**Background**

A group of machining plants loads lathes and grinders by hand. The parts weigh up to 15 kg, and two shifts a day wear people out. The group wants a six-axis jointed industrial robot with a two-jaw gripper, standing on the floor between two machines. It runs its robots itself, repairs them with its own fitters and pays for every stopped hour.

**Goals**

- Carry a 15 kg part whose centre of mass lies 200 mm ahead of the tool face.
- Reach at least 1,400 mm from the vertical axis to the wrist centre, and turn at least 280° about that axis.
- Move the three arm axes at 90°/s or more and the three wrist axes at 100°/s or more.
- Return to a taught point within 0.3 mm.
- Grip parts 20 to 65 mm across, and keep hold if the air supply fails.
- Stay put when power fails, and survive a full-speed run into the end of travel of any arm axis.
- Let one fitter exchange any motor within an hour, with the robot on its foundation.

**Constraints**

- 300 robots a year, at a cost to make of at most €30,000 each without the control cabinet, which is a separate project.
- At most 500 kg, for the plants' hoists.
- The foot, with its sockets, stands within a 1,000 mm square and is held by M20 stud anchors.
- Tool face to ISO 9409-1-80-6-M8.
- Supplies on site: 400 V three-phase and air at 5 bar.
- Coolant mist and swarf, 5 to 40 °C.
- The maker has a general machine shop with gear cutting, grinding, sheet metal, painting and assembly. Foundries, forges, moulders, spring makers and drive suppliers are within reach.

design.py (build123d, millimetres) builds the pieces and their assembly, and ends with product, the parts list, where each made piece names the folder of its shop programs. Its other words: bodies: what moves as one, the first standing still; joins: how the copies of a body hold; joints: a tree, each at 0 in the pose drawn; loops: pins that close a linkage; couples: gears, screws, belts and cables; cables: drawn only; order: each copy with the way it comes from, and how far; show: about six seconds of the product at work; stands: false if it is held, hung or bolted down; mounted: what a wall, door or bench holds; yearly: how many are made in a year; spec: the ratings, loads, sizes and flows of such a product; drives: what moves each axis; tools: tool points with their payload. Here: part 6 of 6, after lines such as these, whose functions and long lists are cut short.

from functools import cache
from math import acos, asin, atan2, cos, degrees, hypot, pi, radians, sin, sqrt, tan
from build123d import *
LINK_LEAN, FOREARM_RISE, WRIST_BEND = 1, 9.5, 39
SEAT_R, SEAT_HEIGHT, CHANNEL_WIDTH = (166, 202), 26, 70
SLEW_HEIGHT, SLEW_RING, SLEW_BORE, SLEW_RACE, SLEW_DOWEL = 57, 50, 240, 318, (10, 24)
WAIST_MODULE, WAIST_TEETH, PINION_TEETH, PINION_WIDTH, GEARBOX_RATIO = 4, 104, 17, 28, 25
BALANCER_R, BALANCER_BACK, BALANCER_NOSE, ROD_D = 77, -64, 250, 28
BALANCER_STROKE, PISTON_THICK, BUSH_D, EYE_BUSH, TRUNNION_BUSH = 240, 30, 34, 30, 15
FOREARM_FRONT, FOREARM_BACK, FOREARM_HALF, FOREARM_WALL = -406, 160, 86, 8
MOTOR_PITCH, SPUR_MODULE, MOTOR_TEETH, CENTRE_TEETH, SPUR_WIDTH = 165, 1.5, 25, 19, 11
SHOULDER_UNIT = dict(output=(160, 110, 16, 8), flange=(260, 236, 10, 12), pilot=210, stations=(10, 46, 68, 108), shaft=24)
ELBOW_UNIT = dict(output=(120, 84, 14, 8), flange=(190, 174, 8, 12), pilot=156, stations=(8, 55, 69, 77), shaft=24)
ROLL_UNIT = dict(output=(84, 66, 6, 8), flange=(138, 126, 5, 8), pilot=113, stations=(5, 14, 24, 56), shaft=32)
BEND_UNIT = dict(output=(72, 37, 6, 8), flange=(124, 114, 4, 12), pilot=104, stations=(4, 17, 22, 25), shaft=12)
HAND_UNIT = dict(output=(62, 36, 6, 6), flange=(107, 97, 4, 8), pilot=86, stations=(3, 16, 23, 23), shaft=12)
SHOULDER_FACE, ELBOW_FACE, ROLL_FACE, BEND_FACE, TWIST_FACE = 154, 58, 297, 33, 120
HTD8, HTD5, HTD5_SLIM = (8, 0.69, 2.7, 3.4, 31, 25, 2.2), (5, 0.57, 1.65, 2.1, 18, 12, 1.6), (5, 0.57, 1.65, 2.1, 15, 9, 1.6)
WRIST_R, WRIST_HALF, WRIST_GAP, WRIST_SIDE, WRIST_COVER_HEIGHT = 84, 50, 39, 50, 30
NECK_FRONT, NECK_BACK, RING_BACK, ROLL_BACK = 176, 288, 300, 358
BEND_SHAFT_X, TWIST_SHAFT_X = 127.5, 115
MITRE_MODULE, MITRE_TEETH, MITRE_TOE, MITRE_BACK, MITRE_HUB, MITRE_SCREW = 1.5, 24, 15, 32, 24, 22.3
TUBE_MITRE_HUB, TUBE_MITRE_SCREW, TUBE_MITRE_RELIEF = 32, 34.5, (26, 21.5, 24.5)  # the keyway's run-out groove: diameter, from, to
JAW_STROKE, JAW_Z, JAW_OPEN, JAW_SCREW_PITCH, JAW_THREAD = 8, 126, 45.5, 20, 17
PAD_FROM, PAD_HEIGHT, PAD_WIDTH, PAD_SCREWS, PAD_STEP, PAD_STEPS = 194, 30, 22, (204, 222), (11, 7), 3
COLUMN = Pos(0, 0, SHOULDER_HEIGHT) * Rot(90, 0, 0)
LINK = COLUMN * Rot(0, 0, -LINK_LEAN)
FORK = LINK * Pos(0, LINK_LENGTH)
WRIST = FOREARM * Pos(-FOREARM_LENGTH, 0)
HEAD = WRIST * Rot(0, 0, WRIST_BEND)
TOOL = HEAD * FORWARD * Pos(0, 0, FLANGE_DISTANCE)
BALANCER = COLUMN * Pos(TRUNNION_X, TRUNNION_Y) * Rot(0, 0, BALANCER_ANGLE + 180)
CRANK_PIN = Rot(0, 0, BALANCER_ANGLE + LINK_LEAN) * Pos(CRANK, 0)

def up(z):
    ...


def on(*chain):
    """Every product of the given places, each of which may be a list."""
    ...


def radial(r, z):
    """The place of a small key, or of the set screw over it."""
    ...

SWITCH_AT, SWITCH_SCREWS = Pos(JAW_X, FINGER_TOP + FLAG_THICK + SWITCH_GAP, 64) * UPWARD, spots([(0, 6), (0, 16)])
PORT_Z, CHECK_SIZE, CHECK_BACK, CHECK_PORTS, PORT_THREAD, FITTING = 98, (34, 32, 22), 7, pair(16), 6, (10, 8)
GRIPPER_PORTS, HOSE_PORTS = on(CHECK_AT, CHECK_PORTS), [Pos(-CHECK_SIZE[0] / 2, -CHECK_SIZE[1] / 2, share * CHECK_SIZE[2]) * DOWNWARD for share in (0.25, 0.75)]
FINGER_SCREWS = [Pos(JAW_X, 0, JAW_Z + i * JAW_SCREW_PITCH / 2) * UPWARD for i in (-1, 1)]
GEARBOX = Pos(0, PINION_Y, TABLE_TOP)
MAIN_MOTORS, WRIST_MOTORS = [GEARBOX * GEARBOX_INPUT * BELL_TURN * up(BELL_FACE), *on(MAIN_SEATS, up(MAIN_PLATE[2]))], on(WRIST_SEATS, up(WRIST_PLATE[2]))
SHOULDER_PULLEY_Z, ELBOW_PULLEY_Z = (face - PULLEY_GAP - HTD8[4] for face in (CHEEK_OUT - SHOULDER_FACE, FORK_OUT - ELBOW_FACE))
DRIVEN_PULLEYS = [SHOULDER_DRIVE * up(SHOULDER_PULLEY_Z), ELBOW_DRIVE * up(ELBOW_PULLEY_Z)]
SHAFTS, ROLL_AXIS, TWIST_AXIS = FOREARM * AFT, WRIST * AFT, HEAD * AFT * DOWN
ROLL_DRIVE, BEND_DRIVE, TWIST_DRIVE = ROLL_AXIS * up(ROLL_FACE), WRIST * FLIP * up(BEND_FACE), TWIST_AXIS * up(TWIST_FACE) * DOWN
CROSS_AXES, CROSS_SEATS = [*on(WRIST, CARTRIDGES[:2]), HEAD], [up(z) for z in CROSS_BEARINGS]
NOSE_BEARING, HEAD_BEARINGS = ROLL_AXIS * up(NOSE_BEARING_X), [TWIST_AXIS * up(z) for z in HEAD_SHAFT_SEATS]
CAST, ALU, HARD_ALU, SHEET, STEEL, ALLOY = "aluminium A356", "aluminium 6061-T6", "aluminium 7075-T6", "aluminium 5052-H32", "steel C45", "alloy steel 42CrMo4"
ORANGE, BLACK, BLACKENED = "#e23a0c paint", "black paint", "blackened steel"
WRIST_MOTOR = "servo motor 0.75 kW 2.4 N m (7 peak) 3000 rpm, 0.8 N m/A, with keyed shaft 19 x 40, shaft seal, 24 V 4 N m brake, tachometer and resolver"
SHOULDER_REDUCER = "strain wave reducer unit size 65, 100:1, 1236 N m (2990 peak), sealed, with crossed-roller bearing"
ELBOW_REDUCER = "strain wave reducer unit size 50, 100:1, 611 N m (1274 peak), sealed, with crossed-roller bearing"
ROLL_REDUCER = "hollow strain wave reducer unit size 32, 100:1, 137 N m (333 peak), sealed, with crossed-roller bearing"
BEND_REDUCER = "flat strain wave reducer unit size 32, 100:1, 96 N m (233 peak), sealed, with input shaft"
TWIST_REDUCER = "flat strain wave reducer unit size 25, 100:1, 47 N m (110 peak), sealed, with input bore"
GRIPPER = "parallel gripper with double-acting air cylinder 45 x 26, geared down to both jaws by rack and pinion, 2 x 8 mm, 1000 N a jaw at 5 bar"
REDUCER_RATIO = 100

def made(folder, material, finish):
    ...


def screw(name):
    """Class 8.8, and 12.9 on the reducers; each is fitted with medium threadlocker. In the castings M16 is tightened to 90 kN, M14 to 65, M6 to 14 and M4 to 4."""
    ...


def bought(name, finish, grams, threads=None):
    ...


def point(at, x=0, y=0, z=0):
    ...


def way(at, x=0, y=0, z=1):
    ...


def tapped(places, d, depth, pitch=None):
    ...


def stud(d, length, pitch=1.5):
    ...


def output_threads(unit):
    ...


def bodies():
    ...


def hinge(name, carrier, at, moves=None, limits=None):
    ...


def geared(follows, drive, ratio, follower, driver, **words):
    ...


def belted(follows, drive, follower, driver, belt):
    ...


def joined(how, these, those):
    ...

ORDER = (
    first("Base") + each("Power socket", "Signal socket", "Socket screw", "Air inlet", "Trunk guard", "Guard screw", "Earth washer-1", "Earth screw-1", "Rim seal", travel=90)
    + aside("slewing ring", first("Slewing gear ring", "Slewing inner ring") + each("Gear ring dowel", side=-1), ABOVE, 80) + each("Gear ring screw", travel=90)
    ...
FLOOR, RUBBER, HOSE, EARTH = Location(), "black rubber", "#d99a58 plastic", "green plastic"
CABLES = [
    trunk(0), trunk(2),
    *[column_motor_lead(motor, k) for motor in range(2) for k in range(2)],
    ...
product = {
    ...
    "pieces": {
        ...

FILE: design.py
        "Twist motor rotor": bought(WRIST_MOTOR, "steel", 1550),
        "Wrist motor brake": bought(WRIST_MOTOR, "blackened steel", 1400),
        "Wrist motor resolver": bought(WRIST_MOTOR, "aluminium", 600),
        "Wrist motor plug": bought("keyed angled motor plug, 14 A", "dark grey paint", 50, stud(12, 8, 1)),
        "Main motor cap": made("motor_cap", "PA6-GF30", "#3c0f0a plastic"),
        "Wrist motor cap": made("motor_cap", "PA6-GF30", "#b5300f plastic"),
        "Cap lid": made("cap_lid", SHEET, "aluminium"),
        "Cap screw": screw("ISO7380 M4x12"),
        "Main motor pulley": made("main_motor_pulley", HARD_ALU, "aluminium"),
        "Main driven pulley": made("main_driven_pulley", HARD_ALU, "aluminium"),
        "Hub washer": bought("wide washer 8.4 x 36 x 3", "zinc steel", 22),
        "Hub screw": screw("ISO4762 M8x20"),
        "Shoulder belt": bought("toothed belt HTD 800-8M-25", "black rubber", 110),
        "Elbow belt": bought("toothed belt HTD 784-8M-25", "black rubber", 110),
        "Shoulder reducer case": bought(SHOULDER_REDUCER, "steel", 12000),
        "Shoulder flexspline": bought(SHOULDER_REDUCER, "steel", 5700, output_threads(SHOULDER_UNIT)),
        "Shoulder wave generator": bought(SHOULDER_REDUCER, "steel", 3200, tapped(up(SHOULDER_PULLEY_Z + HTD8[4] - 1), 8, 19)),
        "Shoulder case screw": screw("ISO4762 M10x45"),
        "Shoulder output washer": bought("hardened washer 17 x 30 x 3, 300 HV", "zinc steel", 11),
        "Shoulder output screw": screw("ISO4762 M16x45"),
        "Shoulder trunnion": made("shoulder_trunnion", HARD_ALU, "aluminium"),
        "Shoulder trunnion screw": screw("ISO4762 M10x30"),
        "Shoulder bearing housing": made("shoulder_bearing_housing", ALU, "aluminium"),
        "Shoulder housing screw": screw("ISO4762 M10x35"),
        "Shoulder bearing outer": bought("ball bearing 6020-2RS", "steel", 850),
        "Shoulder bearing inner": bought("ball bearing 6020-2RS", "steel", 400),
        "Elbow reducer case": bought(ELBOW_REDUCER, "steel", 5200),
        "Elbow flexspline": bought(ELBOW_REDUCER, "steel", 2300, output_threads(ELBOW_UNIT)),
        "Elbow wave generator": bought(ELBOW_REDUCER, "steel", 1400, tapped(up(ELBOW_PULLEY_Z + HTD8[4] - 1), 8, 19)),
        "Elbow case screw": screw("ISO4762 M8x30"),
        "Elbow output washer": bought("hardened washer 15 x 28 x 2.5, 300 HV", "zinc steel", 9),
        "Elbow output screw": screw("ISO4762 M14x35"),
        "Elbow trunnion": made("elbow_trunnion", HARD_ALU, "aluminium"),
        "Elbow trunnion screw": screw("ISO4762 M8x25"),
        "Elbow bearing housing": made("elbow_bearing_housing", ALU, "aluminium"),
        "Elbow housing screw": screw("ISO4762 M8x25"),
        "Elbow bearing outer": bought("ball bearing 6014-2RS", "steel", 410),
        "Elbow bearing inner": bought("ball bearing 6014-2RS", "steel", 190),
        "Link arm": made("link_arm", CAST, ORANGE),
        "Elbow drive cover": made("elbow_drive_cover", ALU, ORANGE),
        "Elbow far cover": made("elbow_far_cover", ALU, ORANGE),
        "Fork lid": made("fork_lid", SHEET, ORANGE),
        "Fork lid screw": screw("ISO7380 M5x10"),
        "Centre cap": bought("snap-in hole cap for a 60 mm hole", "#e23a0c plastic", 12),
        "Link plate": made("link_plate", SHEET, ORANGE),
        "Link plate screw": screw("ISO7380 M5x10"),
        "Tie pad": bought("self-adhesive cable tie mount 19 x 19", "#e8d6a8 plastic", 1),
        "Forearm": made("forearm", CAST, ORANGE),
        "Forearm grommet": bought("snap-in cable grommet for a 60 mm hole, 8.5 mm wall", "black rubber", 11),
        "Forearm hatch": made("forearm_hatch", SHEET, ORANGE),
        "Hatch screw": screw("ISO4762 M5x8"),
        "Screw plug": bought("screw plug DIN 908 M16 x 1.5", "blackened steel", 20, stud(16, 10)),
        "Closing screw": screw("ISO7380 M5x8"),
        "Motor housing": made("motor_housing", CAST, ORANGE),
        "Housing screw": screw("ISO4762 M10x30"),
        "Housing dowel": {"bought": "ISO2338 8x24"},
        "Housing lid": made("housing_lid", SHEET, ORANGE),
        "Housing lid screw": screw("ISO7380 M5x10"),
        "Wrist box": bought("harness distribution box with keyed sockets, 14 A", "black paint", 180),
        "Wrist box screw": screw("ISO4762 M5x16"),
        "Lead grommet": bought("snap-in cable grommet for a 32 mm hole, 8 mm wall", "black rubber", 5),
        "Stop bracket": made("stop_bracket", ALLOY, BLACKENED),
        "Bracket screw": screw("ISO4762 M10x20"),
        "Elbow buffer": bought("polyurethane block buffer 50 x 35 x 35 on a steel foot, 220 J, 30 kN", "black rubber", 115),
        "Roll tube": made("roll_tube", STEEL, "steel"),
        "Bend tube": made("bend_tube", STEEL, "steel"),
        "Rear bend tube": made("rear_bend_tube", STEEL, "steel"),
        "Centre shaft": made("centre_shaft", "hardened shaft steel", "steel"),
        "Roll tube bearing outer": bought("ball bearing 6006-2RS", "steel", 85),
        "Roll tube bearing inner": bought("ball bearing 6006-2RS", "steel", 35),
        "Pulley bearing outer": {"bought": "BEARING 6804"},
        "Pulley bearing inner": {"bought": "BEARING 6804"},
        "Needle bearing": bought("drawn cup needle bearing HK1210", "steel", 5),
        "Shaft seal": bought("lip seal G 12 x 16 x 3", "black rubber", 1),
        "Steady bush": bought("oil-filled sintered bronze bush ISO 2795, 12 x 16 x 16", "bronze", 9),
        "Roll pulley": made("roll_pulley", HARD_ALU, "aluminium"),
        "Bend pulley": made("bend_pulley", HARD_ALU, "aluminium"),
        "Wrist motor pulley": made("wrist_motor_pulley", HARD_ALU, "aluminium"),
        "Bend motor pulley": made("bend_motor_pulley", HARD_ALU, "aluminium"),
        "Pulley flange": made("pulley_flange", SHEET, "aluminium"),
        "Pulley flange screw": screw("ISO7380 M4x8"),
        "Parallel key": bought("parallel key DIN 6885 A 4 x 4 x 12", "steel", 1.4),
        "Rear set screw": screw("ISO4026 M5x6"),
        "Roll belt": bought("toothed belt HTD 575-5M-12", "black rubber", 25),
        "Bend belt": bought("toothed belt HTD 445-5M-12", "black rubber", 20),
        "Gear case": made("gear_case", ALU, "aluminium"),
        "Gear case screw": screw("ISO4762 M4x10"),
        "Motor gear": made("motor_gear", ALLOY, "steel"),
        "Gear set screw": screw("ISO4026 M4x4"),
        "Centre gear": made("centre_gear", ALLOY, "steel"),
        "Gear washer": bought("wide washer 5.3 x 16 x 1.5", "zinc steel", 2),
        "Gear screw": screw("ISO4762 M5x12"),
        "Rear band": made("rear_band", STEEL, "zinc steel"),
        "Rear band screw": screw("ISO4762 M8x30"),
        "Roll housing": made("roll_housing", ALU, ORANGE),
        "Roll reducer case": bought(ROLL_REDUCER, "steel", 1800),
        "Roll flexspline": bought(ROLL_REDUCER, "steel", 850, output_threads(ROLL_UNIT)),
        "Roll wave generator": bought(ROLL_REDUCER, "steel", 500),
        "Roll case screw": screw("ISO4762 M5x55"),
        "Front band": made("front_band", STEEL, "zinc steel"),
        "Front band screw": screw("ISO4762 M6x25"),
        "Zero screw": screw("ISO4762 M6x8"),
        "Wrist neck": made("wrist_neck", ALU, ORANGE),
        "Neck screw": screw("ISO4762 M5x20"),
        "Neck bearing outer": {"bought": "BEARING 6004"},
        "Neck bearing inner": {"bought": "BEARING 6004"},
        "Wrist body": made("wrist_body", CAST, ORANGE),
        "Wrist body screw": screw("ISO4762 M8x25"),
        "Wrist cover": made("wrist_cover", CAST, ORANGE),
        "Wrist cover screw": screw("ISO4762 M6x20"),
        "Cartridge": made("cartridge", STEEL, "steel"),
        "Cartridge screw": screw("ISO4762 M4x12"),
        "Shaft bearing outer": {"bought": "BEARING 6001"},
        "Shaft bearing inner": {"bought": "BEARING 6001"},
        "Cross shaft": made("cross_shaft", ALLOY, "steel"),
        "Bearing spacer": made("bearing_spacer", STEEL, "steel"),
        "Cross shaft washer": bought("wide washer 4.3 x 16 x 1.5", "zinc steel", 2),
        "Cross shaft screw": screw("ISO4762 M4x12"),
        "Mitre gear": bought("hardened mitre gear m1.5 z24, bore 12 with keyway", "blackened steel", 55, tapped(radial(MITRE_HUB / 2, MITRE_SCREW), 5, 5)),
        "Tube mitre gear": bought("mitre gear m1.5 z24, hardened teeth, bore 14, its hub supplied counterbored 20 H7 with a 4 mm keyway", "blackened steel", 110, tapped(radial(TUBE_MITRE_HUB / 2, TUBE_MITRE_SCREW), 5, 5)),
        "Mitre set screw": screw("ISO4026 M5x5"),
        "Wrist pulley": made("wrist_pulley", HARD_ALU, "aluminium"),
        "Pulley set screw": screw("ISO4026 M5x8"),
        "Bend side belt": bought("toothed belt HTD 375-5M-9", "black rubber", 12),
        "Twist side belt": bought("toothed belt HTD 350-5M-9", "black rubber", 12),
        "Belt idler": bought("eccentric toothed idler HTD 5M, 22 teeth, with ball bearing", "aluminium", 35),
        "Idler screw": screw("ISO4762 M6x25"),
        "Bend reducer case": bought(BEND_REDUCER, "steel", 1050),
        "Bend flexspline": bought(BEND_REDUCER, "steel", 500, output_threads(BEND_UNIT)),
        "Bend wave generator": bought(BEND_REDUCER, "steel", 320),
        "Bend case screw": screw("ISO4762 M4x16"),
        "Bend output washer": bought("hardened washer 6.4 x 12 x 1.6, 300 HV", "zinc steel", 1),
        "Bend output screw": screw("ISO4762 M6x16"),
        "Wrist head": made("wrist_head", CAST, ORANGE),
        "Grease plug": screw("ISO4026 M6x10"),
        "Head bearing outer": bought("ball bearing 61810-2RS", "steel", 35),
        "Head bearing inner": bought("ball bearing 61810-2RS", "steel", 17),
        "Head shaft": made("head_shaft", ALLOY, "steel"),
        "Twist reducer case": bought(TWIST_REDUCER, "steel", 650),
        "Twist flexspline": bought(TWIST_REDUCER, "steel", 320, output_threads(HAND_UNIT)),
        "Twist wave generator": bought(TWIST_REDUCER, "steel", 160),
        "Twist case screw": screw("ISO4762 M4x16"),
        "Tool flange": made("tool_flange", STEEL, BLACKENED),
        "Flange screw": bought("low head cap screw DIN 7984 M6 x 12, class 010.9", "zinc steel", 4, stud(6, 12, 1)),
        "Tool dowel": {"bought": "ISO2338 8x24"},
        "Gripper adapter": made("gripper_adapter", ALU, BLACK),
        "Adapter screw": screw("ISO4762 M8x25"),
        "Gripper body": bought(GRIPPER, "black paint", 1500, tapped(on(SWITCH_AT, SWITCH_SCREWS), 4, 10) + tapped(GRIPPER_PORTS, 5, PORT_THREAD + 2)),
        "Gripper upper jaw": bought(GRIPPER, "blackened steel", 240, tapped(on(FINGER_SCREWS, up(JAW_OPEN)), 6, JAW_THREAD)),
        "Gripper lower jaw": bought(GRIPPER, "blackened steel", 240, tapped(on(FINGER_SCREWS, up(JAW_OPEN)), 6, JAW_THREAD)),
        "Check valve": bought("double pilot-operated check valve, cross-piloted inside one block, banjo-mounted 2 x M5, with seals and two push-in fittings for 6 mm hose", "black paint", 65),
        "Banjo bolt": bought("banjo bolt M5 x 28 with sealing ring", "nickel", 5, stud(5, CHECK_SIZE[2] + PORT_THREAD, 0.8)),
        "Hose clip": bought("lined P-clip DIN 3016, 14 x 9", "zinc steel", 4),
        "Clip screw": screw("ISO4762 M4x8"),
        "Tie screw": screw("ISO4762 M6x100"),
        "Finger": made("finger", HARD_ALU, "aluminium"),
        "Finger pad": made("finger_pad", "phenolic laminate", "#7a5216 plastic"),
        "Pad lining": made("pad_lining", "rubber NBR", RUBBER),
        "Step lining": made("step_lining", "rubber NBR", RUBBER),
        "Pad screw": screw("ISO4762 M5x20"),
        "Switch dog": made("switch_dog", STEEL, BLACKENED),
        "Upper finger screw": screw("ISO4762 M6x35"),
        "Lower finger screw": screw("ISO7380 M6x25"),
        "Jaw switch": bought("inductive proximity sensor 24 V, block type, side face, 0 to 10 V over 0 to 10 mm", "black plastic", 45),
        "Switch screw": screw("ISO4762 M4x25"),
    },
    "bodies": bodies(),
    "joins": [
        *joined("glue", "Rim seal", "Base"), *joined("press", "Eye bush", "Balancer rod"), *joined("press", "Trunnion bush", "Balancer cylinder"),
        # Dowels are m6 in H7, but drawn at their nominal size
        *joined("press", "Foot dowel", "Column cheek"), *joined("press", "Housing dowel", "Forearm"), *joined("press", "Tool dowel", "Tool flange"),
        *joined("press", "Gear ring dowel", "Slewing gear ring"), *joined("press", "Scissor pin-1", "Waist pinion"), *joined("press", "Scissor pin-2", "Scissor wheel"),
        *joined("press", "Shoulder bearing inner", "Shoulder trunnion"), *joined("press", "Elbow bearing inner", "Elbow trunnion"),
        *joined("press", "Shaft seal-1", "Bend tube"), *joined("press", "Shaft seal-2", "Gear case"),
        *joined("press", "Roll tube bearing outer", "Motor housing"), *joined("press", "Roll tube bearing inner", "Roll tube"),
        *joined("press", "Pulley bearing outer", "Roll pulley"), *joined("press", "Needle bearing", "Gear case"),
        *joined("press", "Neck bearing outer", "Wrist neck"), *joined("press", "Neck bearing inner", "Bend tube"),
        *joined("press", "Shaft bearing outer-1..6", "Cartridge"), *joined("press", "Shaft bearing outer-7", "Wrist body"), *joined("press", "Head bearing outer", "Wrist head"),
        *joined("press", "Shaft bearing outer-8..9", "Wrist head"), *joined("press", "Shaft bearing inner-8..9", "Head shaft"),
        *joined("press", "Shaft bearing inner-1..6", "Cross shaft"), *joined("press", "Steady bush", "Bend tube"), *joined("press", "Rear bend tube", "Bend tube"),
        # The rings in the next line are only a push fit on h6, so that shaft and cartridge can be drawn out
        *joined("press", "Shaft bearing inner-7", "Centre shaft"), *joined("press", "Head bearing inner", "Cartridge-3"),
        *joined("snap", "Centre cap", "Fork lid"), *joined("snap", "Access cap", "Turntable"), *joined("snap", "Loom grommet", "Column cheek"), *joined("snap", "Forearm grommet", "Forearm"),
        *joined("snap", "Cable entry", "Turntable"), *joined("snap", "Lead grommet", "Motor housing"), *joined("glue", "Tie pad-5", "Column cheek-1"),
        *joined("snap", "Sight cap-1", "Column cover"), *joined("snap", "Sight cap-2", "Elbow drive cover"),
        *joined("glue", "Cap lid-1..3", "Main motor cap"), *joined("glue", "Cap lid-4..6", "Wrist motor cap"),
        *joined("glue", "Tie pad-1", "Elbow drive cover"), *joined("glue", "Tie pad-2..3", "Fork lid-1"), *joined("glue", "Tie pad-4", "Forearm"),
        *joined("glue", "Pad lining", "Finger pad"), *joined("glue", "Step lining", "Finger pad"),
    ],

    # The ranges are the controller's limits; the buffers of waist, shoulder and elbow stand 1 to 2.5 degrees beyond. A program must keep the gripper off column and floor
    "joints": [
        hinge("waist", "base", up(SEAT_HEIGHT + SLEW_HEIGHT / 2), "column", [-160, 160]),
        hinge("shoulder", "column", COLUMN, "link", [LINK_LEAN - 80, LINK_LEAN + 100]),
        hinge("elbow", "link", FORK, "forearm", [FOREARM_RISE - LINK_LEAN - 90, FOREARM_RISE - LINK_LEAN + 70]),
        hinge("roll", "forearm", ROLL_DRIVE, "wrist", [-150, 150]),
        hinge("bend", "wrist", WRIST, "head", [-115 - WRIST_BEND, 115 - WRIST_BEND]),
        hinge("twist", "head", TWIST_AXIS * up(TWIST_FACE), "flange", [-300, 300]),
        {"name": "grip", "type": "slide", "on": "flange", "moves": "upper jaw", "at": point(TOOL, z=JAW_Z), "axis": way(TOOL, 0, -1, 0), "range": [0, JAW_STROKE]},
        {"name": "lower jaw", "type": "slide", "on": "flange", "moves": "lower jaw", "at": point(TOOL, z=JAW_Z), "axis": way(TOOL, 0, 1, 0), "range": [0, JAW_STROKE]},
        hinge("balancer", "column", BALANCER, limits=[-20, 20]),
        {"name": "balancer rod", "type": "slide", "on": "balancer", "moves": "balancer rod", "at": point(BALANCER, BALANCER_NOSE), "axis": way(BALANCER, 1, 0, 0), "range": [-2, BALANCER_STROKE]},
        hinge("waist pinion", "column", GEARBOX), hinge("waist rotor", "column", MAIN_MOTORS[0]),
        hinge("shoulder input", "column", DRIVEN_PULLEYS[0]), hinge("shoulder rotor", "column", MAIN_MOTORS[1]),
        hinge("elbow input", "link", DRIVEN_PULLEYS[1]), hinge("elbow rotor", "link", MAIN_MOTORS[2]),
        hinge("roll input", "forearm", SHAFTS * up(FOREARM_BACK)), hinge("roll rotor", "forearm", WRIST_MOTORS[0]),
        hinge("bend input", "wrist", WRIST * up(-WRIST_SIDE)), hinge("bend cross", "wrist", WRIST * Pos(BEND_SHAFT_X, 0, -WRIST_SIDE)),
        hinge("bend tube", "wrist", ROLL_AXIS * up(NECK_FRONT)), hinge("bend rotor", "forearm", WRIST_MOTORS[1]),
        hinge("twist input", "head", HEAD_BEARINGS[0]), hinge("head cross", "head", HEAD * up(WRIST_SIDE)), hinge("twist cross", "wrist", CROSS_AXES[1] * up(WRIST_SIDE)),
        hinge("centre shaft", "wrist", NOSE_BEARING), hinge("twist rotor", "forearm", WRIST_MOTORS[2]),
    ],
    "loops": [{"between": ["balancer rod", "link"], "at": point(LINK * CRANK_PIN), "axis": way(LINK)}],
    "couples": [
        geared("waist pinion", "waist", WAIST_TEETH / PINION_TEETH, "Waist pinion-1", "Slewing gear ring-1"),
        geared("waist rotor", "waist pinion", GEARBOX_RATIO, "Waist gearbox input-1", "Waist gearbox output-1", unit=True),
        *[geared(f"{joint} input", joint, -REDUCER_RATIO, f"{joint.title()} wave generator-1", f"{joint.title()} flexspline-1", unit=True) for joint in ("shoulder", "elbow", "roll", "bend", "twist")],
        belted("shoulder rotor", "shoulder input", "Main motor pulley-1", "Main driven pulley-1", "Shoulder belt-1"),
        belted("elbow rotor", "elbow input", "Main motor pulley-2", "Main driven pulley-2", "Elbow belt-1"),
        belted("roll rotor", "roll input", "Wrist motor pulley-1", "Roll pulley-1", "Roll belt-1"),
        belted("bend cross", "bend input", "Wrist pulley-1", "Wrist pulley-4", "Bend side belt-1"),
        geared("bend tube", "bend cross", 1, "Tube mitre gear-1", "Mitre gear-1"),
        # The bend motor turns by the roll angle as well, which one couple can't add
        belted("bend rotor", "bend tube", "Bend motor pulley-1", "Bend pulley-1", "Bend belt-1"),
        geared("head cross", "twist input", -1, "Mitre gear-3", "Mitre gear-5"),
        # This belt adds the bend angle, and the spur pair the roll angle; the controller allows for both
        belted("twist cross", "head cross", "Wrist pulley-2", "Wrist pulley-3", "Twist side belt-1"),
        geared("centre shaft", "twist cross", 1, "Mitre gear-4", "Mitre gear-2"),
        geared("twist rotor", "centre shaft", -CENTRE_TEETH / MOTOR_TEETH, "Motor gear-1", "Centre gear-1"),
        geared("lower jaw", "grip", 1, "Gripper lower jaw-1", "Gripper upper jaw-1", unit=True),
    ],
    # Each torque is the lower of the reducer's rating and motor torque x ratio x efficiency; the waist's torque and speed are held lower, to what its buffers take
    "drives": [
        {"joint": "waist", "by": ["Main motor stator-1", "Main motor rotor-1"], "rated": 1000, "peak": 1000, "speed": 92, "brake": True},
        {"joint": "shoulder", "by": ["Main motor stator-2", "Main motor rotor-2"], "rated": 1140, "peak": 2900, "speed": 110, "brake": True},
        {"joint": "elbow", "by": ["Main motor stator-3", "Main motor rotor-3"], "rated": 610, "peak": 1270, "speed": 110, "brake": True},
        {"joint": "roll", "by": ["Wrist motor stator-1", "Wrist motor rotor-1"], "rated": 137, "peak": 330, "speed": 120, "brake": True},
        {"joint": "bend", "by": ["Wrist motor stator-2", "Wrist motor rotor-2"], "rated": 96, "peak": 233, "speed": 120, "brake": True, "with": "roll"},
        {"joint": "twist", "by": ["Wrist motor stator-3", "Twist motor rotor-1"], "rated": 47, "peak": 110, "speed": 180, "brake": True, "with": "roll"},  # and with bend
        {"joint": "grip", "by": ["Gripper body-1", "Gripper upper jaw-1"], "rated": 2000, "peak": 2000, "speed": 60},  # both jaws together: 795 N on the piston x 26 / 8 x 0.78
    ],
    # At a friction of 0.5 the linings hold 1000 N. The payload asks 490 N when the elbow's brake drops at full speed, and 770 N when all brakes do
    "tools": [{"on": "Tool flange-1", "at": point(TOOL, z=PAD_SCREWS[0]), "payload_kg": 15}],
    "cables": CABLES,
    "order": ORDER,
    "show": [
        {"move": {"waist": -40, "shoulder": 40, "elbow": 15, "bend": 5.5, "twist": 45}, "seconds": 1.2},
        {"move": {"grip": JAW_STROKE}, "seconds": 0.4},
        {"move": {"waist": 10, "shoulder": -15, "elbow": 5, "roll": 80, "bend": -60, "twist": -30}, "seconds": 1.4},
        {"move": {"waist": 70, "shoulder": 35, "elbow": 10, "roll": 0, "bend": 15.5, "twist": -90}, "seconds": 1.4},
        {"move": {"grip": 0}, "seconds": 0.4},
        {"move": {"waist": 0, "shoulder": 0, "elbow": 0, "bend": 0, "twist": 0}, "seconds": 1.5},
    ],
    "stands": False,
    "mounted": ["Base-1"],
    "spec": {"grams": 420000},
}
